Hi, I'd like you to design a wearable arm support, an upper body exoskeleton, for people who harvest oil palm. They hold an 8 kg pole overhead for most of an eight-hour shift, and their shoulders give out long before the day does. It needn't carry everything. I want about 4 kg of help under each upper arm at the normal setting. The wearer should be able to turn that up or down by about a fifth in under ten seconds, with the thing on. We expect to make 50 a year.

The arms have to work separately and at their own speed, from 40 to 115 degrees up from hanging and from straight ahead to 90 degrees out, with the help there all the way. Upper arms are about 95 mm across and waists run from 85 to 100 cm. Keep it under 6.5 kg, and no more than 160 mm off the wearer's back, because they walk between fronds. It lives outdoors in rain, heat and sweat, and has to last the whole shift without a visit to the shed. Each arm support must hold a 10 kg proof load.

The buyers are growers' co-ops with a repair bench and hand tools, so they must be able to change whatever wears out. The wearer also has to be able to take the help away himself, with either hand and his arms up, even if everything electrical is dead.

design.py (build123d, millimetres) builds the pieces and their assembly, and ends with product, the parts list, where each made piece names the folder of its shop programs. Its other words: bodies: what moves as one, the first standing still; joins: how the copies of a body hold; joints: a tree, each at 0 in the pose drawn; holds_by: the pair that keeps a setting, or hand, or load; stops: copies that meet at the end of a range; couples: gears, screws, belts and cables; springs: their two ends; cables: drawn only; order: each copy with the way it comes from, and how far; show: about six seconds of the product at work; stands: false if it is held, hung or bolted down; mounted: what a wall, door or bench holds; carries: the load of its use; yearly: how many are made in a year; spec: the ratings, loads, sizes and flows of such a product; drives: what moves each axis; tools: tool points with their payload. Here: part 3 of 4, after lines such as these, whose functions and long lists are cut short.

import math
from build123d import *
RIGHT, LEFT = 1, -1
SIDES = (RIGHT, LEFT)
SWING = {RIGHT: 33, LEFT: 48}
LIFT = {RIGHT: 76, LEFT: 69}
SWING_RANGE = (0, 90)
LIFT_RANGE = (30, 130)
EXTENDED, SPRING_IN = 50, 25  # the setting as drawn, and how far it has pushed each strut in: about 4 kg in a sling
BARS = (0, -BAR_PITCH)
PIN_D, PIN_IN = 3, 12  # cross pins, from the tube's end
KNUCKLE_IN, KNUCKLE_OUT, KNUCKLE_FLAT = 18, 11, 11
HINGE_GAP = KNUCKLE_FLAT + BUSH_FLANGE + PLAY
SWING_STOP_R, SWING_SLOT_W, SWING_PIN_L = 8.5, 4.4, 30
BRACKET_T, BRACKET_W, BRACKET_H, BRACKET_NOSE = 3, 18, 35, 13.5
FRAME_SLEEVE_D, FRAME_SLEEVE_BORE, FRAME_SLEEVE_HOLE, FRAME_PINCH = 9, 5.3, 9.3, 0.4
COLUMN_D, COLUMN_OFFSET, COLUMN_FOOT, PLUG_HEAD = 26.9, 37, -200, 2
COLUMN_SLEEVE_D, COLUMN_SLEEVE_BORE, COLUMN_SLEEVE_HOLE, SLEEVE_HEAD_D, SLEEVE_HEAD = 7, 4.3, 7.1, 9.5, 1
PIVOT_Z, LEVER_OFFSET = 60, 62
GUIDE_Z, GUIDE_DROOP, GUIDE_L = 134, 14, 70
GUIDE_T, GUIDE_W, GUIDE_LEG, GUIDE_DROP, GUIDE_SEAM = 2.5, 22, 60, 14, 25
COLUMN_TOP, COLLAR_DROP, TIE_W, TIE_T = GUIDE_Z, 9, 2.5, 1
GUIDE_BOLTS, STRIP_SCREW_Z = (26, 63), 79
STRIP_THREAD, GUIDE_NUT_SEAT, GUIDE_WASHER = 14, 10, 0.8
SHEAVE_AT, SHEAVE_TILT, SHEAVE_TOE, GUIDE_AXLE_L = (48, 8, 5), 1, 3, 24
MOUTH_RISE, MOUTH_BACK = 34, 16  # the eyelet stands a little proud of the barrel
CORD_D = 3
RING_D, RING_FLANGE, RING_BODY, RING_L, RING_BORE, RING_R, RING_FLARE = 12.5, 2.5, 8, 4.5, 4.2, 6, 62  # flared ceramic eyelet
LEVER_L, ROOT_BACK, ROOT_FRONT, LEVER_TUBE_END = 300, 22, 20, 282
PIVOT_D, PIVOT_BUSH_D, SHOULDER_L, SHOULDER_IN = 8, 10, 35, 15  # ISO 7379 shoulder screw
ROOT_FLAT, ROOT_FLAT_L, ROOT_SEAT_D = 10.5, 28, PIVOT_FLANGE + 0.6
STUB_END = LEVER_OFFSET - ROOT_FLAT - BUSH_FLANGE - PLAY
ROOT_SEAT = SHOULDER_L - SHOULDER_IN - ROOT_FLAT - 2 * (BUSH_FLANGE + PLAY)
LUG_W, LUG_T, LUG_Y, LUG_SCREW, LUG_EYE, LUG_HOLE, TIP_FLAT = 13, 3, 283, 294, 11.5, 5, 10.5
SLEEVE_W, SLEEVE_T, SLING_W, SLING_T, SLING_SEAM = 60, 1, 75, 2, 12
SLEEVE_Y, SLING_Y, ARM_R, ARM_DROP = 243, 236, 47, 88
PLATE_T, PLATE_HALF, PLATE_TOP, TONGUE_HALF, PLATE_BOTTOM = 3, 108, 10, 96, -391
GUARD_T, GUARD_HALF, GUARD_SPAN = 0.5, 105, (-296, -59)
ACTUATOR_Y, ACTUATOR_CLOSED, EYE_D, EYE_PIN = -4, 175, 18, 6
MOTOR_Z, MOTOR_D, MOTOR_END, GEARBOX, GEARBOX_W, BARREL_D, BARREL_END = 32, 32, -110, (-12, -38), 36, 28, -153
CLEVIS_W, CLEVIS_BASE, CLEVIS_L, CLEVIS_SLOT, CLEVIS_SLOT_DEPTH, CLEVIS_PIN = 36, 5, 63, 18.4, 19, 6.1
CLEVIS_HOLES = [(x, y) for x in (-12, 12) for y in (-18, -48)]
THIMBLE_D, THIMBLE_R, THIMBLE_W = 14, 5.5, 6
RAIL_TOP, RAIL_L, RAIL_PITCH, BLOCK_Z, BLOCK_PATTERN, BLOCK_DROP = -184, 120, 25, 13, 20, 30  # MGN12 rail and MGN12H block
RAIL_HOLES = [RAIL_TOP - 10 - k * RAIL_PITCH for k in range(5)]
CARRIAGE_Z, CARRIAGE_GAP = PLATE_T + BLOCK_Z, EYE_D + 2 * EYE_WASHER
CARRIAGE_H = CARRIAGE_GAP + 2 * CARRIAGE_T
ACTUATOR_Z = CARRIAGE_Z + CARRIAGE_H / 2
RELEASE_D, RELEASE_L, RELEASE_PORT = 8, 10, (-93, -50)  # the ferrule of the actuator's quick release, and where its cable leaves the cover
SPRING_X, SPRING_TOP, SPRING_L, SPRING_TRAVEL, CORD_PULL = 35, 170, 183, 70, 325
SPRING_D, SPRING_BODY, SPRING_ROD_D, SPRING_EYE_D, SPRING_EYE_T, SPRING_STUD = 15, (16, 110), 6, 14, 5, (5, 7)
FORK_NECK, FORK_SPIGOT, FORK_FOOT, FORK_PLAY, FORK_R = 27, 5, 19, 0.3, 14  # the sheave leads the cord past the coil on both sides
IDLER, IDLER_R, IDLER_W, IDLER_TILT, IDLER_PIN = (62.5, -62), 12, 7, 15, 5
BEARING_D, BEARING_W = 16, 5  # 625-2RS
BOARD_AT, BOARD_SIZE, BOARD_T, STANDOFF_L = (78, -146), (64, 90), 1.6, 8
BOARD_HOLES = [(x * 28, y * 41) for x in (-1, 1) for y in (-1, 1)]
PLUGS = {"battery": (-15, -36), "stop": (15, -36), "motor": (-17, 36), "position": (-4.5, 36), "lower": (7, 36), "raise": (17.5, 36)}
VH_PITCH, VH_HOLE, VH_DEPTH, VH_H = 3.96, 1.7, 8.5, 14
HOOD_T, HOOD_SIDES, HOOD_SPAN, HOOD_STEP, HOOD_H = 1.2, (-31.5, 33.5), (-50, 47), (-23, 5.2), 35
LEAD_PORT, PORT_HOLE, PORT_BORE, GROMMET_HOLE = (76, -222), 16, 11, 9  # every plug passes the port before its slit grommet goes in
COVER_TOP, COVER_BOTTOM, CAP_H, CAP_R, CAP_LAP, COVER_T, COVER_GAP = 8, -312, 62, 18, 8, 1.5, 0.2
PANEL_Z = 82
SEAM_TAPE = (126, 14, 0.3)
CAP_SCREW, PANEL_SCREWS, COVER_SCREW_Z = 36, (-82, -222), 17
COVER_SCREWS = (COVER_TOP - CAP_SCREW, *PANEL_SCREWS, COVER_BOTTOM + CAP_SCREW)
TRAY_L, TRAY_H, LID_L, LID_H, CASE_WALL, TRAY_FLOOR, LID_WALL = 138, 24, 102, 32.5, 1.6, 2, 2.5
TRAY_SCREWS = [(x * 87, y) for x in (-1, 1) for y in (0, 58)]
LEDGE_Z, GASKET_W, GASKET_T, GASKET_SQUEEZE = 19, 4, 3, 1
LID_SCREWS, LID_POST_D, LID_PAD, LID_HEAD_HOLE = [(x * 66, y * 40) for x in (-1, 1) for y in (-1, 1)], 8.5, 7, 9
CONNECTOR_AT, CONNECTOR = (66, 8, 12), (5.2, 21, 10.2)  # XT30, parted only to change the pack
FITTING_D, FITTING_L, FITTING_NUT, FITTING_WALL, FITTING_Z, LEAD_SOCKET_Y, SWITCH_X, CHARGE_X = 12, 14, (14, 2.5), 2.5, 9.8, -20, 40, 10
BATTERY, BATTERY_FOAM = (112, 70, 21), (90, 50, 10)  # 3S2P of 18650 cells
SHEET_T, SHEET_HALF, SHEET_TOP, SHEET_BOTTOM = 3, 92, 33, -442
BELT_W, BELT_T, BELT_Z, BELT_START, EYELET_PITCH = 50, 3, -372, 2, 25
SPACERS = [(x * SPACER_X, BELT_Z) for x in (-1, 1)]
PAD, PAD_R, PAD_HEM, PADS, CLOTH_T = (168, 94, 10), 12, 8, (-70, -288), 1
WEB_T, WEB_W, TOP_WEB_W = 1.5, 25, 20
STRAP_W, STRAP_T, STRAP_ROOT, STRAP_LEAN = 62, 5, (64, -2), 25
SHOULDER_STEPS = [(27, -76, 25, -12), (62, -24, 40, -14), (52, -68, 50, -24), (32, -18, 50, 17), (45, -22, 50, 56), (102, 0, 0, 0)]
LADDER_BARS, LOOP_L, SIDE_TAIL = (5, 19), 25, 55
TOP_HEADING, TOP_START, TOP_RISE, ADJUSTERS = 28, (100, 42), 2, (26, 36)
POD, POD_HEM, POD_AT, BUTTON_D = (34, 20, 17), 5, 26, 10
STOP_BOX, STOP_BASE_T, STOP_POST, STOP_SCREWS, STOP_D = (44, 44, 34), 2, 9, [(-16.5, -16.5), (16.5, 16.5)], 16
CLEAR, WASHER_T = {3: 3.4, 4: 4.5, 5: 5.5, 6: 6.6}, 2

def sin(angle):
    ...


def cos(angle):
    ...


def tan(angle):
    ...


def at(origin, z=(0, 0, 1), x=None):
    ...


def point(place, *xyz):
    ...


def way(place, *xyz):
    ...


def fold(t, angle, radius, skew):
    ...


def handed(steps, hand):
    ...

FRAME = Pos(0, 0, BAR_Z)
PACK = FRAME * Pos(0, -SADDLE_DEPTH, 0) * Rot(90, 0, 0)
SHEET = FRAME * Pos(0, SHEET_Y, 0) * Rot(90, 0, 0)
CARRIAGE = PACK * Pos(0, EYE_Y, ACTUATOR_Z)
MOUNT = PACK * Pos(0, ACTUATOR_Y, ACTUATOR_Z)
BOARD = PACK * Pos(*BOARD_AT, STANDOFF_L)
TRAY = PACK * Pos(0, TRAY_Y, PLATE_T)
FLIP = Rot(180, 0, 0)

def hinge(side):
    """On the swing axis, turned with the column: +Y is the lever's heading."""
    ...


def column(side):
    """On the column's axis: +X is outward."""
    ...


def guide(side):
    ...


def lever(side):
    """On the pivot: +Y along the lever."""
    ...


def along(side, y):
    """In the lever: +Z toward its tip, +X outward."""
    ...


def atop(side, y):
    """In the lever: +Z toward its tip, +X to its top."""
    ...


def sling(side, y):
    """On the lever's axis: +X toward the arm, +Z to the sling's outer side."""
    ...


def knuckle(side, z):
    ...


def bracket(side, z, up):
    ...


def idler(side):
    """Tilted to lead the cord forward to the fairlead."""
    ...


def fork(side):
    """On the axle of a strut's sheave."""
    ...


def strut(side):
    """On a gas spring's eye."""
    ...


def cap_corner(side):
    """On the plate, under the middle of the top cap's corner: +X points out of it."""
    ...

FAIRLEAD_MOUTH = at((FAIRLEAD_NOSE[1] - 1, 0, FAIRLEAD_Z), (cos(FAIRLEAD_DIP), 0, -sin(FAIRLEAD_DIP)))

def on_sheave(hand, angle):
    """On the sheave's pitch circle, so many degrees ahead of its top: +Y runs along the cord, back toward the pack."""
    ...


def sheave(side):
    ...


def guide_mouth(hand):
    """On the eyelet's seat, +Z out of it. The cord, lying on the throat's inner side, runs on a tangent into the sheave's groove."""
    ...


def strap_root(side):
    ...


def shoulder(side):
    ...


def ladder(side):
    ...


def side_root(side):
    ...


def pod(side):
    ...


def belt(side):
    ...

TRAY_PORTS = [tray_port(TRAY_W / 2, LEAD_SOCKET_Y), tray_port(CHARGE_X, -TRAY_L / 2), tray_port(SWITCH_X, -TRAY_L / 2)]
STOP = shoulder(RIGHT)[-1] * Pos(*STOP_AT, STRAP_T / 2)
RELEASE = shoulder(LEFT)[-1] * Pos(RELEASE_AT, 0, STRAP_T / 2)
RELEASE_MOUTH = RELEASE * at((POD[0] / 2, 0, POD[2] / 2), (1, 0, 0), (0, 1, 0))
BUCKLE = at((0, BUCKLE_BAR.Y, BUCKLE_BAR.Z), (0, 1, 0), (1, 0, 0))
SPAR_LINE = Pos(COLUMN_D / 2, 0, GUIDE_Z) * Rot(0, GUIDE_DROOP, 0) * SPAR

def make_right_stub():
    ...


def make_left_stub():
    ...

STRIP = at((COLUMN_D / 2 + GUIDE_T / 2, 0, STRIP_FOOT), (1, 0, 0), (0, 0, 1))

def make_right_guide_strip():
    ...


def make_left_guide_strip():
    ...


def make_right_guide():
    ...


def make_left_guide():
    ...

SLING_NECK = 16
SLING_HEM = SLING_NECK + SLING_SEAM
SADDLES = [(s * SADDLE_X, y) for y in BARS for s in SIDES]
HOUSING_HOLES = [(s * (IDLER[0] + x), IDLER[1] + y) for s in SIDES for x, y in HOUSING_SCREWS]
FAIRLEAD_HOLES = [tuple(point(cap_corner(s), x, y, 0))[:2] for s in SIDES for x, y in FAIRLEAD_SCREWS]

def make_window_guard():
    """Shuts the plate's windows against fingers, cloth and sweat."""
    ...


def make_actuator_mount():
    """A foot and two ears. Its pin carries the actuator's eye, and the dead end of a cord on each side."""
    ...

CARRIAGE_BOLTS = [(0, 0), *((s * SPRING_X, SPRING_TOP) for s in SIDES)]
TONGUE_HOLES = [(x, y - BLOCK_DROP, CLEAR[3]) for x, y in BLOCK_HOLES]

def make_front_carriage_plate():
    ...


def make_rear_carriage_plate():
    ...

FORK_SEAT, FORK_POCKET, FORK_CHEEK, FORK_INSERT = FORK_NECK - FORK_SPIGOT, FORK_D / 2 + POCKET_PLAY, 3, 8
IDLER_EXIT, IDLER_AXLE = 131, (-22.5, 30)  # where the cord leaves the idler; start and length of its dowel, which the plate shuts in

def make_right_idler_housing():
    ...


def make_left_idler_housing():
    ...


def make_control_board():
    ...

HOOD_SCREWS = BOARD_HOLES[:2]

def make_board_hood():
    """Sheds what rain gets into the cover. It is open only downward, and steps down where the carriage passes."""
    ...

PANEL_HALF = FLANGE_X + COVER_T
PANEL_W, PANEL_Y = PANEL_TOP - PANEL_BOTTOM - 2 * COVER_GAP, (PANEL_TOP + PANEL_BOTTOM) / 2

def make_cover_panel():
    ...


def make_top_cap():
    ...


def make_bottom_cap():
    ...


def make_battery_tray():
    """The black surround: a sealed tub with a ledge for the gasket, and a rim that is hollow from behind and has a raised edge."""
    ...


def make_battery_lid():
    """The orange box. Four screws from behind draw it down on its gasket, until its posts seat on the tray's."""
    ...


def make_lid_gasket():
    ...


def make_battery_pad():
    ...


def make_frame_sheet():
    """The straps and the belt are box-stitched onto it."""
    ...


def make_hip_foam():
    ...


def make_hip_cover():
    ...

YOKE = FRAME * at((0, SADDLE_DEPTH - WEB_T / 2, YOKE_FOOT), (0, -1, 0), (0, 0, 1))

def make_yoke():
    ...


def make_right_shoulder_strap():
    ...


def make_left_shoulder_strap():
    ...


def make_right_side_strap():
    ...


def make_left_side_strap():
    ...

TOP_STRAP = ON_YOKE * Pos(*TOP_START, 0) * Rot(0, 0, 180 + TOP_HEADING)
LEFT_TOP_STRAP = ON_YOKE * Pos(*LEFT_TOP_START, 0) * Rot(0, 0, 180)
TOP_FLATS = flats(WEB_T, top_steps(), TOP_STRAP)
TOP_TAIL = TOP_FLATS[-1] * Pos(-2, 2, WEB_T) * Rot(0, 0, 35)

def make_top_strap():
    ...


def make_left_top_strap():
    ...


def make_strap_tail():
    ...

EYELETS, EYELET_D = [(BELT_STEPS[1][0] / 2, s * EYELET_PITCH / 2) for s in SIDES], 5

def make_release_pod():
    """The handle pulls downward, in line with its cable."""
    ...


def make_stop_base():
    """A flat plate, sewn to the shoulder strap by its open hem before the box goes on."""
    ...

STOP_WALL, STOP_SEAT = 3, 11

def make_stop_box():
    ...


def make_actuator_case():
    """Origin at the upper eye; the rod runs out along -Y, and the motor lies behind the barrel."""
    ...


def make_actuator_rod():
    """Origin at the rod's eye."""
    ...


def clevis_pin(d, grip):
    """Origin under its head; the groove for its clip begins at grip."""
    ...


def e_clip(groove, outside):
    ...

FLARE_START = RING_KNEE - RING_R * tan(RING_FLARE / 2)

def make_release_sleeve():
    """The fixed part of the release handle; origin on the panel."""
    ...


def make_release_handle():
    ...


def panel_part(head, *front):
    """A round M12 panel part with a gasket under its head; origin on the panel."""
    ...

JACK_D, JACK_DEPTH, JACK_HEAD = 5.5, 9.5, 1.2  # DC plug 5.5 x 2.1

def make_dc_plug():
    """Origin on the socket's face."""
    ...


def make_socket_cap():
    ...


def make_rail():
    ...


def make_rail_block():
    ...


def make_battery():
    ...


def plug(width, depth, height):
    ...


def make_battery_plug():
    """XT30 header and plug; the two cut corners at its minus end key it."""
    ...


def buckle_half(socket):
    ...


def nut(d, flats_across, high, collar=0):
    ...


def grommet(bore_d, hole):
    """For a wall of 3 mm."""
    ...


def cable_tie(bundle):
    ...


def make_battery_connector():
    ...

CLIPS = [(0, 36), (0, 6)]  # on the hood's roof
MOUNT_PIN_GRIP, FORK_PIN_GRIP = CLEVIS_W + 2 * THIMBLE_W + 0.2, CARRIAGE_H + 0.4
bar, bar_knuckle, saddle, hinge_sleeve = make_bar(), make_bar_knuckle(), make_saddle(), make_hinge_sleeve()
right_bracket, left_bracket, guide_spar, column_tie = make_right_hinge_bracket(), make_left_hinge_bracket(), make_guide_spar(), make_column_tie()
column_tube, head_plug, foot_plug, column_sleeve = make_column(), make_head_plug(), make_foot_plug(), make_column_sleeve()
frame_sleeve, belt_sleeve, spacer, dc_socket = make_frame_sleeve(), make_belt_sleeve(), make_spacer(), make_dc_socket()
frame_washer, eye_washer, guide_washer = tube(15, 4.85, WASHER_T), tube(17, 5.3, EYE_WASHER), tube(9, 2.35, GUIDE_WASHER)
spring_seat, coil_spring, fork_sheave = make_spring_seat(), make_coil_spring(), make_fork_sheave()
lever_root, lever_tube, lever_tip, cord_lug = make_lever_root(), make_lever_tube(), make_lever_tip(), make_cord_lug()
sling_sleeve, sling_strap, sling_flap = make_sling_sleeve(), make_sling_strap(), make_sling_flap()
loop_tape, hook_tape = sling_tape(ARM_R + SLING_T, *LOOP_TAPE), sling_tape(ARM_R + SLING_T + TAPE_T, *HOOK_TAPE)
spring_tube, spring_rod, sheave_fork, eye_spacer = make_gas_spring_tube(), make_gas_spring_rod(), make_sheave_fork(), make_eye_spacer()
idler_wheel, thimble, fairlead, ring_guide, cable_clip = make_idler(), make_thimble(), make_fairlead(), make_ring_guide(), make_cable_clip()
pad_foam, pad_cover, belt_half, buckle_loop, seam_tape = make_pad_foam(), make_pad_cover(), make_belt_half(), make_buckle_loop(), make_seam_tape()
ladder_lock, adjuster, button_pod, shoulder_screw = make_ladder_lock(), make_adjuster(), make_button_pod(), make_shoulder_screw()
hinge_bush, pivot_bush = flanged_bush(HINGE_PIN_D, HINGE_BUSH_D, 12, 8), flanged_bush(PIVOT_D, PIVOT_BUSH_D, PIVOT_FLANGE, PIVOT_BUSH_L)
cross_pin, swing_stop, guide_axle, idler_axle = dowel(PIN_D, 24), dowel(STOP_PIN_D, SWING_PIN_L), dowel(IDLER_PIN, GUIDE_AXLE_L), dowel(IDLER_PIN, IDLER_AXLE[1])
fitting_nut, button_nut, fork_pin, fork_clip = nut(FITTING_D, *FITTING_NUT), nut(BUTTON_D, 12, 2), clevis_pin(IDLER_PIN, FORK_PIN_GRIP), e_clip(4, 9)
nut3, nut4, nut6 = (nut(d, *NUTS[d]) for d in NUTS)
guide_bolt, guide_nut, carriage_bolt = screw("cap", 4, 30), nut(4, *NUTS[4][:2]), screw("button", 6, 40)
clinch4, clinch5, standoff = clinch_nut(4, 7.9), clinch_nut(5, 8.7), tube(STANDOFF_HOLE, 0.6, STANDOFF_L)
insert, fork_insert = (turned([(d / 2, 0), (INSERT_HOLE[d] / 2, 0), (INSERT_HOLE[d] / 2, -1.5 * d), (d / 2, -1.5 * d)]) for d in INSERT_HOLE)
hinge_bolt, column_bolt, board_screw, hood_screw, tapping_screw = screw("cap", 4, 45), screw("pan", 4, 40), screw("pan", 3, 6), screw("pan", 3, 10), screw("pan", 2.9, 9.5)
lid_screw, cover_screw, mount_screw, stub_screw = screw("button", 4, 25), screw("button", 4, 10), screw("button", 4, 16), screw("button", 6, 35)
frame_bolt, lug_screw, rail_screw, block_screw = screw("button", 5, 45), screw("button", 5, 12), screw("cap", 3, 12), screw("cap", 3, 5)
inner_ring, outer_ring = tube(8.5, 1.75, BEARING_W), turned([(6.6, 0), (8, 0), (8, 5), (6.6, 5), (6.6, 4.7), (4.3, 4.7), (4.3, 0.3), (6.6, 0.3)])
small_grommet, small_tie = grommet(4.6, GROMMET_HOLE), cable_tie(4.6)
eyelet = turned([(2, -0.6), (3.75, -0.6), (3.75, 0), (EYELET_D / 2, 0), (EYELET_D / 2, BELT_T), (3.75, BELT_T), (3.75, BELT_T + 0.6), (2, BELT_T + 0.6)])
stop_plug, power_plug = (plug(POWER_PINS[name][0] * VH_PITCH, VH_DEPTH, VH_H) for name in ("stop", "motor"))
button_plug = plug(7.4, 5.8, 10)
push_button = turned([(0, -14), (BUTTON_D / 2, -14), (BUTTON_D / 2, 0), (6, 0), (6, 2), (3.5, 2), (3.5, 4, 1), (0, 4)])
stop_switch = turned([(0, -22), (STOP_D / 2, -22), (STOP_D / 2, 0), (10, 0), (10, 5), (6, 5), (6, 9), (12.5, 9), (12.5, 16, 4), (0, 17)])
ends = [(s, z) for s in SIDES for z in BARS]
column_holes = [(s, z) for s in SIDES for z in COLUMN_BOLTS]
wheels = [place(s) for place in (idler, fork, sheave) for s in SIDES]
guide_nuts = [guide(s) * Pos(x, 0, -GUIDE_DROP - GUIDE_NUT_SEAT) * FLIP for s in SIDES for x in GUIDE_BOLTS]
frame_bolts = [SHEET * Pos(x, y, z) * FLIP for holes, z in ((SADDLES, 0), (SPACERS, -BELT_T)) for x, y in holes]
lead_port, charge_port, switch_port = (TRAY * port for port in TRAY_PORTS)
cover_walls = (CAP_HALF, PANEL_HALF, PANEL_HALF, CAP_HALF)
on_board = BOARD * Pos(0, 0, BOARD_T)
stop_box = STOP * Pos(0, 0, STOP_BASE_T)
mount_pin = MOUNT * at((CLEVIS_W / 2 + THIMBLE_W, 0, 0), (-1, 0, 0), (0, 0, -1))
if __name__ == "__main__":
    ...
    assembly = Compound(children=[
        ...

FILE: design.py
        *[BOARD * Pos(x, y, -STANDOFF_L) * standoff for x, y in BOARD_HOLES],  # Standoff
        PACK * Pos(0, RAIL_TOP, PLATE_T) * make_rail(),  # Rail-1
        *[PACK * Pos(0, y, PLATE_T + 3.5) * rail_screw for y in RAIL_HOLES],  # Rail screw
        *[PACK * Pos(0, y, 0) * FLIP * nut3 for y in RAIL_HOLES],  # Rail nut
        CARRIAGE * Pos(0, -BLOCK_DROP, -CARRIAGE_H / 2 - BLOCK_Z) * make_rail_block(),  # Rail block-1
        CARRIAGE * Pos(0, 0, -CARRIAGE_H / 2) * make_front_carriage_plate(),  # Front carriage plate-1
        CARRIAGE * Pos(0, 0, CARRIAGE_GAP / 2) * make_rear_carriage_plate(),  # Rear carriage plate-1
        *[CARRIAGE * Pos(x, y, -CARRIAGE_GAP / 2) * block_screw for x, y, _ in TONGUE_HOLES],  # Block screw
        *[CARRIAGE * Pos(x, y, -CARRIAGE_H / 2) * FLIP * carriage_bolt for x, y in CARRIAGE_BOLTS],  # Carriage bolt
        *[CARRIAGE * Pos(x, y, CARRIAGE_H / 2) * nut6 for x, y in CARRIAGE_BOLTS],  # Carriage nut
        *[CARRIAGE * Pos(0, 0, z) * eye_washer for z in (-CARRIAGE_GAP / 2, EYE_D / 2)],  # Eye washer
        *[strut(s) * Pos(0, 0, z) * eye_spacer for z in (-CARRIAGE_GAP / 2, SPRING_EYE_T / 2) for s in SIDES],  # Eye spacer
        *[strut(s) * spring_tube for s in SIDES],  # Gas spring tube
        *[strut(s) * spring_seat for s in SIDES],  # Spring seat
        *[fork(s) * at((0, FORK_SEAT, 0), (0, 1, 0)) * coil_spring for s in SIDES],  # Coil spring
        *[fork(s) * Pos(0, FORK_NECK, 0) * spring_rod for s in SIDES],  # Gas spring rod
        *[fork(s) * sheave_fork for s in SIDES],  # Sheave fork
        *[fork(s) * at((0, FORK_NECK, 0), (0, 1, 0)) * fork_insert for s in SIDES],  # Fork insert
        *[fork(s) * Pos(0, 0, -FORK_PIN_GRIP / 2) * fork_pin for s in SIDES],  # Fork pin

        *[fork(s) * Pos(0, 0, FORK_PIN_GRIP / 2) * Rot(0, 0, 90) * fork_clip for s in SIDES],  # Fork clip
        PACK * Pos(0, ACTUATOR_Y, PLATE_T) * make_actuator_mount(),  # Actuator mount-1
        *[PACK * Pos(x, ACTUATOR_Y + y, PLATE_T + CLEVIS_BASE) * mount_screw for x, y in CLEVIS_HOLES],  # Mount screw
        *[PACK * Pos(x, ACTUATOR_Y + y, 0) * FLIP * nut4 for x, y in CLEVIS_HOLES],  # Mount nut
        MOUNT * make_actuator_case(),  # Actuator case-1
        CARRIAGE * make_actuator_rod(),  # Actuator rod-1
        mount_pin * clevis_pin(EYE_PIN, MOUNT_PIN_GRIP),  # Mount pin-1
        mount_pin * Pos(0, 0, MOUNT_PIN_GRIP) * e_clip(5, 11),  # Mount clip-1
        *[MOUNT * at((s * (CLEVIS_W + THIMBLE_W) / 2, 0, 0), (1, 0, 0)) * thimble for s in SIDES],  # Thimble
        PACK * Pos(IDLER[0], IDLER[1], PLATE_T) * make_right_idler_housing(),  # Right idler housing-1
        PACK * Pos(-IDLER[0], IDLER[1], PLATE_T) * make_left_idler_housing(),  # Left idler housing-1
        *[PACK * Pos(x, y, PLATE_T) * FLIP * insert for x, y in HOUSING_HOLES],  # Housing insert
        *[PACK * Pos(x, y, 0) * FLIP * cover_screw for x, y in HOUSING_HOLES],  # Housing screw
        *[idler(s) * Pos(0, 0, IDLER_AXLE[0]) * idler_axle for s in SIDES],  # Idler axle
        *[idler(s) * idler_wheel for s in SIDES],  # Idler
        *[fork(s) * fork_sheave for s in SIDES],  # Fork sheave
        *[place * Pos(0, 0, -BEARING_W / 2) * inner_ring for place in wheels],  # Bearing inner ring
        *[place * Pos(0, 0, -BEARING_W / 2) * outer_ring for place in wheels],  # Bearing outer ring
        *[PACK * cap_corner(s) * fairlead for s in SIDES],  # Fairlead
        *[PACK * Pos(x, y, PLATE_T) * FLIP * insert for x, y in FAIRLEAD_HOLES],  # Fairlead insert
        *[PACK * Pos(x, y, 0) * FLIP * cover_screw for x, y in FAIRLEAD_HOLES],  # Fairlead screw
        *[PACK * cap_corner(s) * FAIRLEAD_MOUTH * ring_guide for s in SIDES],  # Fairlead ring
        BOARD * make_control_board(),  # Control board-1
        *[on_board * Pos(x, y, 0) * board_screw for x, y in BOARD_HOLES[2:]],  # Board screw
        BOARD * make_board_hood(),  # Board hood-1
        *[BOARD * Pos(x, y, HOOD_STEP[1]) * hood_screw for x, y in HOOD_SCREWS],  # Hood screw
        on_board * Pos(*PLUGS["battery"], 0) * make_battery_plug(),  # Battery plug-1
        on_board * Pos(*PLUGS["stop"], 0) * stop_plug,  # Stop plug-1
        on_board * Pos(*PLUGS["motor"], 0) * power_plug,  # Power plug-1
        on_board * Pos(*PLUGS["position"], 0) * plug(9.9, 5.8, 10),  # Position plug-1
        *[on_board * Pos(*PLUGS[name], 0) * button_plug for name in ("raise", "lower")],  # Button plug
        *[BOARD * Pos(x, y, HOOD_H) * cable_clip for x, y in CLIPS],  # Cable clip
        PACK * Pos(*LEAD_PORT, 0) * grommet(PORT_BORE, PORT_HOLE),  # Port grommet-1
        PACK * Pos(*LEAD_PORT, 5) * cable_tie(PORT_BORE),  # Port tie-1
        PACK * Pos(*RELEASE_PORT, 0) * small_grommet,  # Grommet-1
        PACK * Pos(0, 0, -GUARD_T) * make_window_guard(),  # Window guard-1
        PACK * at((PANEL_HALF - COVER_T / 2, PANEL_Y, PLATE_T), (-1, 0, 0), (0, 0, 1)) * make_cover_panel(),  # Cover panel-1
        PACK * Pos(0, COVER_TOP, 0) * make_top_cap(),  # Top cap-1
        PACK * Pos(0, COVER_BOTTOM, 0) * Rot(0, 0, 180) * make_bottom_cap(),  # Bottom cap-1
        *[PACK * at((s * x, y, COVER_SCREW_Z), (s, 0, 0)) * cover_screw for s in SIDES for x, y in zip(cover_walls, COVER_SCREWS)],  # Cover screw
        *[PACK * Pos(0, y, PANEL_Z) * seam_tape for y in (COVER_TOP - CAP_H - SEAM_TAPE[1], COVER_BOTTOM + CAP_H)],  # Seam tape
        TRAY * make_battery_tray(),  # Battery tray-1
        *[TRAY * Pos(x, y, 0) * FLIP * insert for x, y in TRAY_SCREWS],  # Tray insert
        *[TRAY * Pos(x, y, -PLATE_T) * FLIP * cover_screw for x, y in TRAY_SCREWS],  # Tray screw
        lead_port * dc_socket,  # Lead socket-1
        lead_port * Pos(0, 0, JACK_HEAD) * make_dc_plug(),  # Lead plug-1
        charge_port * dc_socket,  # Charge socket-1
        charge_port * Pos(0, 0, JACK_HEAD) * make_socket_cap(),  # Socket cap-1
        switch_port * panel_part(1.2, (5, 1.2), (5, 2), (0, 2)),  # Power switch-1
        *[TRAY * port * Pos(0, 0, -FITTING_WALL - FITTING_NUT[1]) * Rot(0, 0, 90) * fitting_nut for port in TRAY_PORTS],  # Panel nut
        TRAY * Pos(0, 0, TRAY_FLOOR) * make_battery(),  # Battery-1
        TRAY * Pos(*CONNECTOR_AT) * make_battery_connector(),  # Battery connector-1
        TRAY * Pos(0, 0, LEDGE_Z) * make_lid_gasket(),  # Lid gasket-1
        TRAY * make_battery_lid(),  # Battery lid-1
        TRAY * Pos(0, 0, LID_H - LID_WALL - BATTERY_FOAM[2]) * make_battery_pad(),  # Battery pad-1
        *[TRAY * Pos(x, y, LEDGE_Z) * FLIP * insert for x, y in LID_SCREWS],  # Lid insert
        *[TRAY * Pos(x, y, 0) * FLIP * lid_screw for x, y in LID_SCREWS],  # Lid screw

        *[FRAME * at((0, 0, z), (1, 0, 0), (0, 0, 1)) * bar for z in BARS],  # Bar
        *[PACK * Pos(x, y, 0) * FLIP * saddle for x, y in SADDLES],  # Saddle
        *[SHEET * Pos(x, y, SHEET_T) * saddle for x, y in SADDLES],  # Saddle
        *[SHEET * Pos(x, y, SHEET_T) * spacer for x, y in SPACERS],  # Spacer
        *[SHEET * Pos(x, y, FRAME_PINCH) * frame_sleeve for x, y in SADDLES],  # Frame sleeve
        *[SHEET * Pos(x, y, 2 * FRAME_PINCH - BELT_T) * belt_sleeve for x, y in SPACERS],  # Belt sleeve
        *[place * frame_washer for place in frame_bolts],  # Frame washer
        *[place * Pos(0, 0, WASHER_T) * frame_bolt for place in frame_bolts],  # Frame bolt
        *[knuckle(s, z) * bar_knuckle for s, z in ends],  # Bar knuckle
        *[knuckle(s, z) * at((-12, 0, -KNUCKLE_IN - PIN_IN), (1, 0, 0)) * cross_pin for s, z in ends],  # Knuckle pin
        *[knuckle(s, z) * at((-SWING_PIN_L / 2, 0, -SWING_STOP_R), (1, 0, 0)) * swing_stop for s, z in ends],  # Swing stop pin
        *[knuckle(s, z) * at((up * KNUCKLE_FLAT, 0, 0), (up, 0, 0)) * hinge_bush for s, z in ends for up in (1, -1)],  # Hinge bush

        *[column(s) * column_tube for s in SIDES],  # Column
        *[column(s) * Pos(0, 0, COLUMN_TOP) * head_plug for s in SIDES],  # Head plug
        *[column(s) * Pos(0, 0, COLUMN_FOOT) * FLIP * foot_plug for s in SIDES],  # Foot plug
        *[column(s) * at((-COLUMN_D / 2, 0, z), (1, 0, 0)) * column_sleeve for s, z in column_holes],  # Column sleeve
        *[bracket(s, z, s) * right_bracket for s, z in ends],  # Right hinge bracket
        *[bracket(s, z, -s) * left_bracket for s, z in ends],  # Left hinge bracket
        *[column(s) * at((COLUMN_D / 2, 0, z), (1, 0, 0)) * column_bolt for s, z in column_holes],  # Column bolt
        *[column(s) * at((-COLUMN_D / 2 - SLEEVE_HEAD - BRACKET_T, 0, z), (-1, 0, 0)) * nut4 for s, z in column_holes],  # Column nut
        *[hinge(s) * Pos(0, 0, z) * hinge_sleeve for s, z in ends],  # Hinge sleeve
        *[hinge(s) * Pos(0, 0, z + HINGE_GAP + BRACKET_T) * hinge_bolt for s, z in ends],  # Hinge bolt
        *[hinge(s) * Pos(0, 0, z - HINGE_GAP - BRACKET_T) * FLIP * nut4 for s, z in ends],  # Hinge nut
        column(RIGHT) * at((0, 0, PIVOT_Z), (1, 0, 0), (0, 1, 0)) * make_right_stub(),  # Right stub-1
        column(LEFT) * at((0, 0, PIVOT_Z), (1, 0, 0), (0, 1, 0)) * make_left_stub(),  # Left stub-1
        *[column(s) * at((-COLUMN_D / 2, 0, PIVOT_Z), (-1, 0, 0)) * stub_screw for s in SIDES],  # Stub screw
        *[column(s) * at((STUB_END - SHOULDER_IN + SHOULDER_L, 0, PIVOT_Z), (1, 0, 0)) * shoulder_screw for s in SIDES],  # Pivot screw
        *[column(s) * SPAR_LINE * guide_spar for s in SIDES],  # Guide spar
        column(RIGHT) * STRIP * make_right_guide_strip(),  # Right guide strip-1
        column(LEFT) * STRIP * make_left_guide_strip(),  # Left guide strip-1
        *[column(s) * at((COLUMN_D / 2 + GUIDE_T, 0, STRIP_SCREW_Z), (1, 0, 0)) * mount_screw for s in SIDES],  # Strip screw
        *[column(s) * Pos(0, 0, GUIDE_Z - COLLAR_DROP) * column_tie for s in SIDES],  # Column tie
        guide(RIGHT) * make_right_guide(),  # Right guide-1
        guide(LEFT) * make_left_guide(),  # Left guide-1
        *[guide(s) * Pos(x, 0, 0) * guide_bolt for s in SIDES for x in GUIDE_BOLTS],  # Guide bolt
        *[place * guide_washer for place in guide_nuts],  # Guide washer
        *[place * Pos(0, 0, GUIDE_WASHER) * guide_nut for place in guide_nuts],  # Guide nut
        *[sheave(s) * idler_wheel for s in SIDES],  # Sheave
        *[sheave(s) * Pos(0, 0, -GUIDE_AXLE_L / 2) * guide_axle for s in SIDES],  # Guide axle
        *[guide(s) * guide_mouth(s) * ring_guide for s in SIDES],  # Guide ring

        *[along(s, 0) * lever_root for s in SIDES],  # Lever root
        *[along(s, 0) * at((x, 0, 0), (x, 0, 0)) * pivot_bush for s in SIDES for x in (-ROOT_FLAT, ROOT_SEAT)],  # Pivot bush
        *[along(s, ROOT_FRONT) * lever_tube for s in SIDES],  # Lever tube
        *[along(s, ROOT_FRONT + PIN_IN) * at((-12, 0, 0), (1, 0, 0)) * cross_pin for s in SIDES],  # Root pin
        *[atop(s, LEVER_TUBE_END) * lever_tip for s in SIDES],  # Lever tip
        *[along(s, LEVER_TUBE_END - PIN_IN) * at((-12, 0, 0), (1, 0, 0)) * cross_pin for s in SIDES],  # Tip pin
        *[atop(s, LEVER_L) * at((TIP_FLAT, 0, 0), (1, 0, 0), (0, 0, -1)) * cord_lug for s in SIDES],  # Cord lug
        *[atop(s, LUG_SCREW) * at((TIP_FLAT + LUG_T, 0, 0), (1, 0, 0)) * lug_screw for s in SIDES],  # Lug screw
        *[sling(s, SLEEVE_Y) * at((SLING_HEM, 0, SLEEVE_T / 2), x=(-1, 0, 0)) * sling_sleeve for s in SIDES],  # Sling sleeve
        *[sling(s, SLING_Y) * Pos(SLING_NECK, 0, SLEEVE_T + SLING_T / 2) * sling_strap for s in SIDES],  # Sling strap
        *[sling(s, SLING_Y) * FLIP * Pos(SLING_NECK, 0, SLEEVE_T + SLING_T / 2) * sling_flap for s in SIDES],  # Sling flap
        *[sling(s, SLING_Y) * Pos(ARM_DROP, 0, 0) * loop_tape for s in SIDES],  # Loop tape
        *[sling(s, SLING_Y) * Pos(ARM_DROP, 0, 0) * hook_tape for s in SIDES],  # Hook tape

        SHEET * make_frame_sheet(),  # Frame sheet-1
        *[SHEET * Pos(0, y, 0) * FLIP * pad_foam for y in PADS],  # Pad foam
        *[SHEET * Pos(0, y, 0) * FLIP * pad_cover for y in PADS],  # Pad cover
        SHEET * Pos(0, BELT_Z, -BELT_T) * FLIP * make_hip_foam(),  # Hip foam-1
        SHEET * Pos(0, BELT_Z, -BELT_T) * FLIP * make_hip_cover(),  # Hip cover-1
        YOKE * make_yoke(),  # Yoke-1
        strap_root(RIGHT) * make_right_shoulder_strap(),  # Right shoulder strap-1
        strap_root(LEFT) * make_left_shoulder_strap(),  # Left shoulder strap-1
        *[ladder(s) * ladder_lock for s in SIDES],  # Ladder lock
        *[ladder(s) * Pos(LADDER_BARS[0] - LOOP_L, 0, -(STRAP_T + WEB_T) / 2) * buckle_loop for s in SIDES],  # Buckle loop
        side_root(RIGHT) * make_right_side_strap(),  # Right side strap-1
        side_root(LEFT) * make_left_side_strap(),  # Left side strap-1
        TOP_STRAP * make_top_strap(),  # Top strap-1
        LEFT_TOP_STRAP * make_left_top_strap(),  # Left top strap-1
        TOP_TAIL * make_strap_tail(),  # Strap tail-1
        TOP_FLATS[2] * Pos(ADJUSTERS[0], 0, 0) * adjuster,  # Adjuster-1
        TOP_FLATS[3] * Pos(ADJUSTERS[1], 0, 0) * FLIP * adjuster,  # Adjuster-2
        *[belt(s)[0] * belt_half for s in SIDES],  # Belt half
        *[belt(s)[1] * Pos(x, y, -BELT_T / 2) * eyelet for s in SIDES for x, y in EYELETS],  # Eyelet
        BUCKLE * buckle_half(True),  # Buckle socket-1
        BUCKLE * Rot(0, 0, 180) * buckle_half(False),  # Buckle prongs-1
        *[pod(s) * button_pod for s in SIDES],  # Button pod
        *[pod(s) * at((POD[0] / 2, 0, POD[2] / 2), (1, 0, 0)) * push_button for s in SIDES],  # Push button
        *[place * at((POD[0] / 2 - 2.5, 0, POD[2] / 2), (-1, 0, 0), (0, 1, 0)) * button_nut for place in (pod(RIGHT), pod(LEFT), RELEASE)],  # Button nut
        RELEASE * make_release_pod(),  # Release pod-1
        RELEASE_MOUTH * make_release_sleeve(),  # Release sleeve-1
        RELEASE_MOUTH * make_release_handle(),  # Release handle-1
        STOP * make_stop_base(),  # Stop base-1
        stop_box * make_stop_box(),  # Stop box-1
        *[stop_box * Pos(x, y, STOP_SEAT) * tapping_screw for x, y in STOP_SCREWS],  # Stop box screw
        stop_box * Pos(0, 0, STOP_BOX[2]) * stop_switch,  # Emergency stop button-1
        stop_box * Pos(0, 0, STOP_BOX[2] - STOP_WALL) * FLIP * nut(STOP_D, 19, 3),  # Stop button nut-1
        stop_box * at((-STOP_BOX[0] / 2, 0, 8), (1, 0, 0)) * small_grommet,  # Grommet-2
        stop_box * at((5 - STOP_BOX[0] / 2, 0, 8), (1, 0, 0), (0, 1, 0)) * small_tie,  # Cable tie-1
    ])


def made(name, material, finish, **more):
    return {name: {"folder": name.lower().replace(" ", "_"), "material": material, "finish": finish, **more}}


def bought(names, what, **more):
    return {name: {"bought": what, **more} for name in names.split(", ")}


def copies(name, *numbers):
    return [f"{name}-{n}" for n in numbers]


def own(name, side, count=1):
    """One side's copies of a piece that each side has count of."""
    first = 1 if side == RIGHT else count + 1
    return copies(name, *range(first, first + count))


def put(what, heading=None, travel=40, **more):
    step = {"put": [what] if isinstance(what, str) else what, **more}
    return {**step, "from": list(heading), "travel": travel} if heading is not None else step


def thread(d, pitch, start, end, male=False):
    return {"male": male, "d": d, "pitch": pitch, "from": list(start), "to": list(end)}


NAME = {RIGHT: "right", LEFT: "left"}
ALU, SHEET_ALU, NYLON, ACETAL, STEEL = "aluminium 6061-T6", "aluminium 5052-H32", "PA12", "acetal (POM)", "structural steel S355"
BLACK, RED, PLASTIC, CLOTH, CARBON = "#17171a paint", "#d01c3c paint", "#1c1c1f plastic", "#202023 fabric", "#2a2b2e plastic"
CORD = "#f4f1e8 braided polyester and polyethylene cord"
STAINLESS = {"material": "stainless steel 304", "finish": "stainless steel"}  # A2-70
DARK = {**STAINLESS, "finish": "blackened stainless steel"}
LOCKED = {**DARK, "lock": "nylon patch thread lock"}
REAR, FRONT, UP, DOWN = Vector(0, -1, 0), Vector(0, 1, 0), Vector(0, 0, 1), Vector(0, 0, -1)
ACTUATOR = ("linear actuator 12 V 48 W, 1300 N, 10 mm/s, 70 mm stroke, IP65, brushed motor with suppressor, limit switches and 10k potentiometer, "
            "lead screw held by a wrap-spring brake, with a cable quick release that lets it run in damped")
GAS_SPRING = "damped gas spring 6/15, 250 N, 70 mm stroke, extends at 0.2 m/s, with a welded eye and an M5 stud"
RELEASE_UNIT = "Bowden pull cable with T-handle, 10 mm pull, M10 panel sleeve"
WHEELS = ("Idler", "Fork sheave", "Sheave")
FITTING_THREAD = [thread(FITTING_D, 1, (0, 0, 0), (0, 0, -10), True)]
BOARD_PLUGS = ["Battery plug-1", "Stop plug-1", "Power plug-1", "Position plug-1", *copies("Button plug", 1, 2)]
SPRING_RANGE = [-SPRING_IN, SPRING_TRAVEL - SPRING_IN]


def bearing(ring, wheel, side):
    """The inner or outer ring in one side's wheel."""
    return f"Bearing {ring} ring-{2 * WHEELS.index(wheel) + (1 if side == RIGHT else 2)}"


def side_bodies(s):
    n, Name = NAME[s], NAME[s].title()
    return {
        f"{n} column": [*own("Column", s), *own("Head plug", s), *own("Foot plug", s), *own("Column sleeve", s, 8), *own("Right hinge bracket", s, 2), *own("Left hinge bracket", s, 2),
                        *own("Column bolt", s, 8), *own("Column nut", s, 8), *own("Hinge sleeve", s, 2), *own("Hinge bolt", s, 2), *own("Hinge nut", s, 2),
                        f"{Name} stub-1", *own("Stub screw", s), *own("Pivot screw", s), *own("Guide spar", s), f"{Name} guide strip-1", *own("Strip screw", s), *own("Column tie", s),
                        f"{Name} guide-1", *own("Guide bolt", s, 2), *own("Guide washer", s, 2), *own("Guide nut", s, 2), *own("Guide axle", s), *own("Guide ring", s), bearing("inner", "Sheave", s)],
        f"{n} lever": [*own("Lever root", s), *own("Pivot bush", s, 2), *own("Lever tube", s), *own("Root pin", s), *own("Lever tip", s), *own("Tip pin", s), *own("Cord lug", s), *own("Lug screw", s),
                       *own("Sling sleeve", s), *own("Sling strap", s), *own("Sling flap", s), *own("Loop tape", s), *own("Hook tape", s)],
        f"{n} fork": [*own("Gas spring rod", s), *own("Coil spring", s), *own("Sheave fork", s), *own("Fork insert", s), *own("Fork pin", s), *own("Fork clip", s), bearing("inner", "Fork sheave", s)],
        **{f"{n} {body}": [*own(wheel, s), bearing("outer", wheel, s)] for body, wheel in zip(("idler", "fork sheave", "guide sheave"), WHEELS)},
    }


def side_joints(s):
    n = NAME[s]
    # The wearer's arm sets the swing. Its load pushes the strut in, which runs out again as the arm rises.
    return [
        {"name": f"{n} swing", "type": "hinge", "on": "frame", "moves": f"{n} column", "at": hinge(s).position, "axis": [0, 0, -s], "range": [a - SWING[s] for a in SWING_RANGE], "holds_by": "hand"},
        {"name": f"{n} lift", "type": "hinge", "on": f"{n} column", "moves": f"{n} lever", "at": lever(s).position, "axis": way(lever(s), 1, 0, 0), "range": [a - LIFT[s] for a in LIFT_RANGE]},
        {"name": f"{n} spring", "type": "slide", "on": "slide", "moves": f"{n} fork", "at": fork(s).position, "axis": [0, 0, 1], "range": SPRING_RANGE, "holds_by": "load"},
        {"name": f"{n} fork sheave", "type": "hinge", "on": f"{n} fork", "moves": f"{n} fork sheave", "at": fork(s).position, "axis": [0, -s, 0]},
        {"name": f"{n} guide sheave", "type": "hinge", "on": f"{n} column", "moves": f"{n} guide sheave", "at": sheave(s).position, "axis": way(sheave(s), 0, 0, s)},
        {"name": f"{n} idler", "type": "hinge", "on": "frame", "moves": f"{n} idler", "at": idler(s).position, "axis": way(idler(s), 0, 0, s)},
    ]


def side_stops(s):
    n = NAME[s]
    return [
        *({"joint": f"{n} swing", "at": a - SWING[s], "between": [own("Right hinge bracket", s, 2)[0], own("Swing stop pin", s, 2)[0]]} for a in SWING_RANGE),
        *({"joint": f"{n} lift", "at": a - LIFT[s], "between": [*own("Lever root", s), f"{n.title()} stub-1"]} for a in LIFT_RANGE),
        *({"joint": f"{n} spring", "at": end, "between": own("Gas spring rod", s) + own("Gas spring tube", s)} for end in SPRING_RANGE),
    ]


def side_joins(s):
    Name = NAME[s].title()
    one = lambda name: own(name, s)[0]
    joins = []
    for k, end in enumerate(own("Bar knuckle", s, 2)):
        joins += [[end, f"Bar-{k + 1}", "glue"], [own("Knuckle pin", s, 2)[k], end, "press"], [own("Swing stop pin", s, 2)[k], end, "press"]]
        joins += [[bush, end, "press"] for bush in own("Hinge bush", s, 4)[2 * k:2 * k + 2]]
    return joins + [
        *([piece, one("Column"), "glue"] for piece in own("Foot plug", s) + own("Head plug", s)),
        [one("Guide spar"), one("Head plug"), "glue"], [f"{Name} guide-1", one("Guide spar"), "glue"],
        [one("Column tie"), one("Column"), "tie"], [one("Guide axle"), f"{Name} guide-1", "press"],
        [one("Guide ring"), f"{Name} guide-1", "glue"], [one("Fairlead ring"), one("Fairlead"), "glue"],  # soft silicone, which lets go of a worn eyelet
        *([piece, one("Lever root"), "press"] for piece in own("Pivot bush", s, 2) + own("Root pin", s)), [one("Tip pin"), one("Lever tip"), "press"],
        [one("Lever root"), one("Lever tube"), "glue"], [one("Lever tip"), one("Lever tube"), "glue"],
        [one("Sling sleeve"), one("Lever tube"), "glue"], [one("Sling strap"), one("Sling sleeve"), "sew"], [one("Sling flap"), one("Sling sleeve"), "sew"],
        [one("Loop tape"), one("Sling strap"), "sew"], [one("Hook tape"), one("Sling flap"), "sew"],
        *([bearing("outer", wheel, s), one(wheel), "press"] for wheel in WHEELS),
        [one("Fork insert"), one("Sheave fork"), "press"], *([piece, one("Fairlead"), "press"] for piece in own("Fairlead insert", s, 2)),
        *([piece, f"{Name} idler housing-1", "press"] for piece in own("Housing insert", s, 2)),
        [f"{Name} shoulder strap-1", "Frame sheet-1", "sew"], [one("Belt half"), "Frame sheet-1", "sew"],
        [one("Pad cover"), "Frame sheet-1", "sew"], [one("Buckle loop"), f"{Name} shoulder strap-1", "sew"],
        [one("Ladder lock"), one("Buckle loop"), "sew"],  # the loop is sewn shut round the lock's bar
        [f"{Name} side strap-1", "Frame sheet-1", "sew"], [one("Ladder lock"), f"{Name} side strap-1", "clamp"],
        [one("Button pod"), f"{Name} shoulder strap-1", "sew"],
        *([eye, one("Belt half"), "crimp"] for eye in own("Eyelet", s, 2)),
    ]

def side_order(s):
    """Builds a column and a lever on the bench, and hangs them on the bars."""
    n, Name = NAME[s], NAME[s].title()
    out, ahead, top = way(column(s), 1, 0, 0), way(lever(s), 0, 1, 0), way(guide(s), 0, 0, 1)
    to_arm, spar, axle = way(sling(s, SLING_Y), 1, 0, 0), way(guide(s), 1, 0, 0), way(sheave(s), 0, 0, 1)
    return [
        wheel_order("Sheave", s, axle),
        {"group": f"{n} guide", "steps": [put(f"{Name} guide-1"), put(own("Guide ring", s), way(guide(s) * guide_mouth(s), 0, 0, 1)),
                                          put(f"@{n} Sheave", way(sheave(s), 0, -s, 0)), put(own("Guide axle", s), -axle, 70)]},
        {"group": f"{n} column", "steps": [
            put(own("Column", s)), put(own("Head plug", s), UP, 100), put(own("Foot plug", s), DOWN), put(own("Column sleeve", s, 8), -out),
            put(own("Guide spar", s), spar), put(f"{Name} guide strip-1", spar), put(own("Strip screw", s), out), put(f"{Name} stub-1", out), put(own("Stub screw", s), -out, 50),
            put(own("Column tie", s), in_place="tied"), put(f"@{n} guide", spar, 80), put(own("Guide bolt", s, 2), top), put(own("Guide washer", s, 2), -top, 10), put(own("Guide nut", s, 2), -top, 10),
            put(own("Left hinge bracket" if s == RIGHT else "Right hinge bracket", s, 2), -out),
            put([own("Column bolt", s, 8)[k] for k in (2, 3, 6, 7)], out, 50), put([own("Column nut", s, 8)[k] for k in (2, 3, 6, 7)], -out, 20)]},
        put(own("Hinge sleeve", s, 2), UP),
        put(f"@{n} column", path=[list(DOWN * 4), list(out * 80)]),
        put(own("Right hinge bracket" if s == RIGHT else "Left hinge bracket", s, 2), path=[list(UP * 4), list(way(hinge(s), 0, 1, 0) * 40)]),
        put([own("Column bolt", s, 8)[k] for k in (0, 1, 4, 5)], out, 50), put([own("Column nut", s, 8)[k] for k in (0, 1, 4, 5)], -out, 20),
        put(own("Hinge bolt", s, 2), UP, 55), put(own("Hinge nut", s, 2), DOWN, 30),
        # The flap and its tape are sewn on flat, then laid round the strap
        {"group": f"{n} sling", "steps": [put(own("Sling sleeve", s)), put(own("Sling strap", s), to_arm), put(own("Loop tape", s), to_arm, 60), put(own("Hook tape", s), to_arm, 60), put(own("Sling flap", s), in_place="wound")]},
        {"group": f"{n} lever", "steps": [
            put(own("Lever root", s)), put(own("Pivot bush", s, 2)[0], -out), put(own("Pivot bush", s, 2)[1], out),
            put(own("Lever tube", s), ahead), put(own("Root pin", s), out), put(own("Lever tip", s), ahead), put(own("Tip pin", s), out),
            put(f"@{n} sling", ahead, 120), put(own("Cord lug", s), way(lever(s), 0, 0, 1)), put(own("Lug screw", s), way(lever(s), 0, 0, 1))]},
        put(f"@{n} lever", out, 60), put(own("Pivot screw", s), out, 50),
    ]


def wheel_order(wheel, s, out):
    return {"group": f"{NAME[s]} {wheel}", "steps": [put(own(wheel, s)), put([bearing("inner", wheel, s), bearing("outer", wheel, s)], out)]}


def spring_order(s):
    """A strut is built at full length, where its coil is all but free."""
    n = NAME[s]
    return [
        wheel_order("Fork sheave", s, REAR),
        {"group": f"{n} fork", "steps": [put(own("Sheave fork", s)), put(own("Fork insert", s), UP), put(f"@{n} Fork sheave", (s, 0, 0))]},
        {"group": f"{n} spring", "steps": [put(own("Gas spring tube", s) + own("Gas spring rod", s)), put(own("Spring seat", s), UP), put(own("Coil spring", s), DOWN, 180), put(f"@{n} fork", DOWN)]},
    ]


def carriage_order():
    """The carriage is bolted up round the actuator and the gas springs on the bench, then screwed to the rail's block."""
    return [
        *spring_order(RIGHT), *spring_order(LEFT),
        {"group": "carriage", "steps": [
            put("Front carriage plate-1"), put(copies("Carriage bolt", 1, 2, 3), FRONT), put(["Eye washer-1", *copies("Eye spacer", 1, 2)], REAR),
            put(["Actuator case-1", "Actuator rod-1"], REAR, 60), put("@right spring", REAR), put("@left spring", REAR), put(["Eye washer-2", *copies("Eye spacer", 3, 4)], REAR),
            put("Rear carriage plate-1", REAR), put(copies("Carriage nut", 1, 2, 3), REAR), put(copies("Fork pin", 1, 2), FRONT), put(copies("Fork clip", 1, 2), DOWN, 15)]},
        put("@carriage", REAR, 60), put(copies("Block screw", 1, 2, 3, 4), REAR),
        put("Thimble-1", (1, 0, 0), 20), put("Mount pin-1", (1, 0, 0), 60), put("Thimble-2", (-1, 0, 0), 20), put("Mount clip-1", REAR, 15),
    ]


def corner_order(s):
    """The idler and the fairlead in one of the plate's upper corners."""
    n, axis = NAME[s], way(idler(s), 0, 0, 1)
    return [
        wheel_order("Idler", s, axis),
        {"group": f"{n} housing", "steps": [put(f"{n.title()} idler housing-1"), put(own("Housing insert", s, 2), FRONT), put(f"@{n} Idler", DOWN), put(own("Idler axle", s), -axis)]},
        {"group": f"{n} fairlead", "steps": [put(own("Fairlead", s)), put(own("Fairlead insert", s, 2), FRONT), put(own("Fairlead ring", s), way(PACK * cap_corner(s) * FAIRLEAD_MOUTH, 0, 0, 1))]},
        put(f"@{n} housing", REAR, 60), put(f"@{n} fairlead", REAR), put(own("Housing screw", s, 2) + own("Fairlead screw", s, 2), FRONT),
    ]


def bar_order(k):
    steps = [put(f"Bar-{k}")]
    for s, end in zip(SIDES, (k, k + 2)):
        steps += [put(f"Bar knuckle-{end}", (s, 0, 0)), put([f"Knuckle pin-{end}", f"Swing stop pin-{end}"], UP), put(f"Hinge bush-{2 * end - 1}", UP), put(f"Hinge bush-{2 * end}", DOWN)]
    return {"group": f"bar {k}", "steps": steps}


def harness_order():
    steps = [put("Frame sheet-1"), put("Yoke-1", REAR), put("@belt", FRONT, 60), put([*copies("Pad foam", 1, 2), "Hip foam-1"], FRONT), put([*copies("Pad cover", 1, 2), "Hip cover-1"], FRONT)]
    for s in SIDES:
        Name = NAME[s].title()
        steps += [put(own("Eyelet", s, 2), way(belt(s)[1], 0, 0, -1)), put(f"{Name} shoulder strap-1", FRONT),
                  put(own("Ladder lock", s), way(ladder(s), 1, 0, 0)), put(own("Buckle loop", s), in_place="threaded"), put(f"{Name} side strap-1", in_place="threaded"),
                  put(f"@{NAME[s]} pod", way(pod(s), 0, 0, 1))]
    out = way(STOP, 0, 0, 1)
    pods = [*((f"{NAME[s]} pod", pod(s), own("Button pod", s), own("Push button", s), own("Button nut", s)) for s in SIDES),
            ("release", RELEASE, "Release pod-1", ["Release sleeve-1", "Release handle-1"], "Button nut-3")]
    return [
        *({"group": name, "steps": [put(box), put(control, way(place, 1, 0, 0)), put(its_nut, path=[list(way(place, -1, 0, 0) * 14), list(way(place, 0, 0, -1) * 25)])]} for name, place, box, control, its_nut in pods),
        {"group": "belt", "steps": [put(["Buckle socket-1", "Buckle prongs-1"]), put(copies("Belt half", 1, 2), in_place="threaded")]},
        {"group": "stop box", "steps": [put("Stop box-1"), put("Grommet-2", way(STOP, -1, 0, 0)), put("Cable tie-1", -out), put("Emergency stop button-1", out), put("Stop button nut-1", -out)]},
        {"group": "harness", "steps": [*steps, put("@release", way(RELEASE, 0, 0, 1)), put("Stop base-1", out), put("@stop box", out), put(copies("Stop box screw", 1, 2), out)]},
    ]


def case_order():
    """The battery case is wired and closed on the bench. It is opened again only to change a worn-out pack."""
    steps = [put("Battery tray-1"), put(copies("Tray insert", 1, 2, 3, 4), FRONT)]
    for k, (part, port) in enumerate(zip(("Lead socket-1", "Charge socket-1", "Power switch-1"), TRAY_PORTS), 1):
        out = way(TRAY * port, 0, 0, 1)
        steps += [put(f"Panel nut-{k}", path=[list(out * -26), list(REAR * 40)]), put(part, out)]
    return [
        {"group": "lid", "steps": [put("Battery lid-1"), put(copies("Lid insert", 1, 2, 3, 4), FRONT), put("Battery pad-1", FRONT)]},
        {"group": "case", "steps": [*steps, put("Socket cap-1", DOWN), put("Lid gasket-1", REAR), put(["Battery-1", "Battery connector-1"], REAR), put("@lid", REAR), put(copies("Lid screw", 1, 2, 3, 4), FRONT)]},
        put("@case", REAR), put(copies("Tray screw", 1, 2, 3, 4), FRONT),
    ]


def taut(*points):
    """A cord drawn straight from point to point; each is (body, place)."""
    ways = [(b[1] - a[1]).normalized() for a, b in zip(points, points[1:])]
    runs = [(b[1] - a[1]).length for a, b in zip(points, points[1:])]
    mixed = [ways[0], *((p * m**2 + q * n**2).normalized() for p, q, m, n in zip(ways, ways[1:], runs, runs[1:])), ways[-1]]
    return [[body, list(place), list(heading)] for (body, place), heading in zip(points, mixed)]


def slack(body, *places):
    """A lead that curves smoothly through places on one body."""
    places = [Vector(p) for p in places]
    ways = [(b - a).normalized() for a, b in zip(places, places[1:])]
    mixed = [ways[0], *((p + q).normalized() for p, q in zip(ways, ways[1:])), ways[-1]]
    return [[body, list(place), list(heading)] for place, heading in zip(places, mixed)]


def routed(d, *corners):
    """A lead on the frame that runs straight from corner to corner, and rounds each at three diameters."""
    ways, radius = [(b - a).normalized() for a, b in zip(corners, corners[1:])], 3 * d
    points = [(corners[0], ways[0])]
    for corner, p, q in zip(corners[1:], ways, ways[1:]):
        half = p.get_angle(q) / 2
        points += [(corner - p * radius * tan(half), p), (corner + (q - p).normalized() * radius * (1 / cos(half) - 1), (p + q).normalized()), (corner + q * radius * tan(half), q)]
    return [["frame", list(place), list(heading)] for place, heading in [*points, (corners[-1], ways[-1])]]


def tangent(radius, x, y):
    """Where a line from (x, y) touches a circle round the origin, in degrees from +Y toward +X; the line leaves the same way round."""
    return math.degrees(math.atan2(x, y) - math.acos(radius / math.hypot(x, y)))


def through_ring(mouth, target):
    """Along an eyelet's throat and round its flare, toward target."""
    far, radius, centre = point(mouth.inverse(), target), RING_R + CORD_D / 2, RING_BORE / 2 + RING_R
    side = mouth * Rot(0, 0, math.degrees(math.atan2(far.Y, far.X)))
    bend = tangent(radius, far.Z - FLARE_START, centre - math.hypot(far.X, far.Y)) % 360
    return [point(side, centre - radius * cos(a), 0, FLARE_START + radius * sin(a)) for a in (0, bend / 2, bend)]


def cord(s):
    """From its spliced eye on the mount, under the strut's sheave, and over idler and guide to the lever's lug."""
    n, x, lug = NAME[s], s * (CLEVIS_W + THIMBLE_W) / 2, on_lug(s, 0, LUG_T / 2, 0)
    eye = [("frame", point(MOUNT, x, y, z)) for y, z in ((-24, 2), *((THIMBLE_R * sin(a), THIMBLE_R * cos(a)) for a in range(0, 181, 45)), (-26, 0))]
    beside_spring = ("slide", point(CARRIAGE, x, SPRING_TRAVEL, 0))
    under_fork = [(f"{n} fork", point(fork(s), -s * FORK_R * cos(a), -FORK_R * sin(a), 0)) for a in range(0, 181, 45)]
    over_idler = [("frame", point(idler(s), s * IDLER_R * cos(a), IDLER_R * sin(a), 0)) for a in (180, 155, IDLER_EXIT)]
    outlet, inlet, seen = PACK * cap_corner(s) * FAIRLEAD_MOUTH, guide(s) * guide_mouth(s), point(sheave(s).inverse(), lug)
    in_fairlead = [("frame", place) for place in through_ring(outlet, inlet.position)]
    in_guide = [(f"{n} column", place) for place in through_ring(inlet, outlet.position)[::-1]]
    wrap = MOUTH_RISE + tangent(IDLER_R, -s * seen.Y, seen.X)
    over_guide = [(f"{n} column", (guide(s) * on_sheave(s, wrap * k / 3 - MOUTH_RISE)).position) for k in range(4)]
    return taut(*eye, beside_spring, *under_fork, *over_idler, *in_fairlead, *in_guide, *over_guide, (f"{n} lever", lug))


def on_lug(s, up, ahead, out):
    return point(lever(s), s * out, LUG_Y + ahead, TIP_FLAT + LUG_EYE + up)


def tail(s, *offsets):
    """The hitch on the lug, and its loose end. It is tied with the actuator in, the lever on its lower stop and the swing at 0."""
    over = [on_lug(s, 0, *p) for p in ((LUG_T / 2, 0), (LUG_T + 2.5, 4), (LUG_T / 2, LUG_W / 2 + 2))]
    turns = [on_lug(s, 1 + 3.2 * cos(a), -3 - a / 130, 3.2 * sin(a)) for a in range(90, 811, 90)]
    return slack(f"{NAME[s]} lever", *over, *turns, *(turns[-1] + Vector(*o) for o in offsets))


def pack(*places):
    return [point(PACK, *p) for p in places]


def in_tray(*places):
    return [point(TRAY, *p) for p in places]


def worn(*places):
    return [point(FRAME, *p) for p in places]


def from_plug(name, height, rise):
    return [point(BOARD, *PLUGS[name], BOARD_T + height + z) for z in (-0.5, rise)]


LEAD_LOOP = {RIGHT: worn((126, 120, 84), (160, 85, 76), (178, 45, 48), (160, 14, 24)), LEFT: worn((-128, 122, 78), (-143, 88, 68), (-149, 48, 52))}
LEAD_SLEEVE = {RIGHT: worn((142, 4, 18), (110, 2, 19), (72, 2, 20)), LEFT: worn((-150, 20, 37), (-137, 5, 22), (-110, 2, 19), (-72, 2, 20))}


def in_port(x, y, *heights):
    return pack(*((LEAD_PORT[0] + x, LEAD_PORT[1] + y, z) for z in heights))


def button_lead(s, core):
    """One of a button's two cores: the blue one (1) or the black one (-1). It runs down between the bars and the plate to the port."""
    apart = 1.3 * core
    across = worn((-40, 2, 20), (30, 2, 20)) if s == LEFT else []
    outside = [p + Vector(s * 3 * apart, 0, 3 * apart) for p in LEAD_LOOP[s][:2]] + [p + Vector(0, apart, apart) for p in (*LEAD_LOOP[s][2:], *LEAD_SLEEVE[s], *across)]
    past_bars = [(bar + y, z) for bar in BARS for y, z in ((14, -6), (0, -1.9), (-14, -6))]
    down = pack(*((58 + 3 * s + apart, y, z) for y, z in (*past_bars, (-180, -10))))
    lane, over_plug = 2.5 * s + apart, [p + Vector(apart, 0, 0) for p in from_plug("raise" if s == RIGHT else "lower", 10, 8)]
    port = routed(2.4, *in_port(lane - 6, 22, -11), *in_port(lane, 3.4 - 0.4 * abs(lane), -11, 27.6), *over_plug[::-1])
    in_pod = [point(pod(s), x, apart, z) for x, z in ((3, POD[2] / 2), (-4, POD[2] / 2 + 2), (-9, POD[2] - 1), (-9.5, POD[2] + 5))]
    return slack("frame", *in_pod, *outside, *down) + port


def actuator_lead(name, d, height, lane):
    """Over the carriage, down the hood's roof, and up into the hood from below, so that water drips off the loop."""
    x, roof, z = BOARD_AT[0] + lane, STANDOFF_L + HOOD_H + 4, ACTUATOR_Z + MOTOR_Z - 1.5 * lane
    y, mouth, under = ACTUATOR_Y + sum(GEARBOX) / 2, BOARD_AT[1] + HOOD_SPAN[0], STANDOFF_L + BOARD_T + 26.5
    corners = [(GEARBOX_W / 2 - 1, y, z), (x, y, z), (x, -90, roof), (x, -152, roof), (x, -175, roof + 14), (x, mouth - 14, roof + 14), (x, mouth - 14, under), (x, mouth + 30, under)]
    return routed(d, *pack(*corners), *from_plug(name, height, 26.5 - height)[::-1])


def from_port(name, height, lane):
    """The corners of a power lead, from its plug down out of the hood and forward through the port."""
    rise = 14
    return [*from_plug(name, height, rise), *in_port(lane, -1.9, STANDOFF_L + BOARD_T + height + rise, -18)]


def on_strap(s, d):
    """Along the outer edge of a shoulder strap, where its binding holds a lead, from behind the shoulder to the chest."""
    places = []
    for start, (run, angle, radius, skew) in zip(shoulder(s), handed(SHOULDER_STEPS[:-1], s)):
        for share in (0.15, 0.5, 0.85):
            section = start * Pos(run, 0, 0) * fold(STRAP_T, share * angle, radius, skew) * Rot(0, 0, -skew)
            places.append(point(section, 0, -s * (STRAP_W / 2 - d) / cos(skew), (STRAP_T + d) / 2 + 0.5))
    return places[:-2]


def stop_lead():
    entry = [point(STOP, x, 0, STOP_BASE_T + z) for x, z in ((-STOP_BOX[0] / 2 - 6, 8), (-20, 8), (-12, 8), (-4, 11))]
    past_bars = pack((102, -190, -22), (102, -165, -32), (102, -15, -32))
    return routed(4.5, *from_port("stop", VH_H, 2.3), *past_bars) + slack("frame", *on_strap(RIGHT, 4.5), *entry)
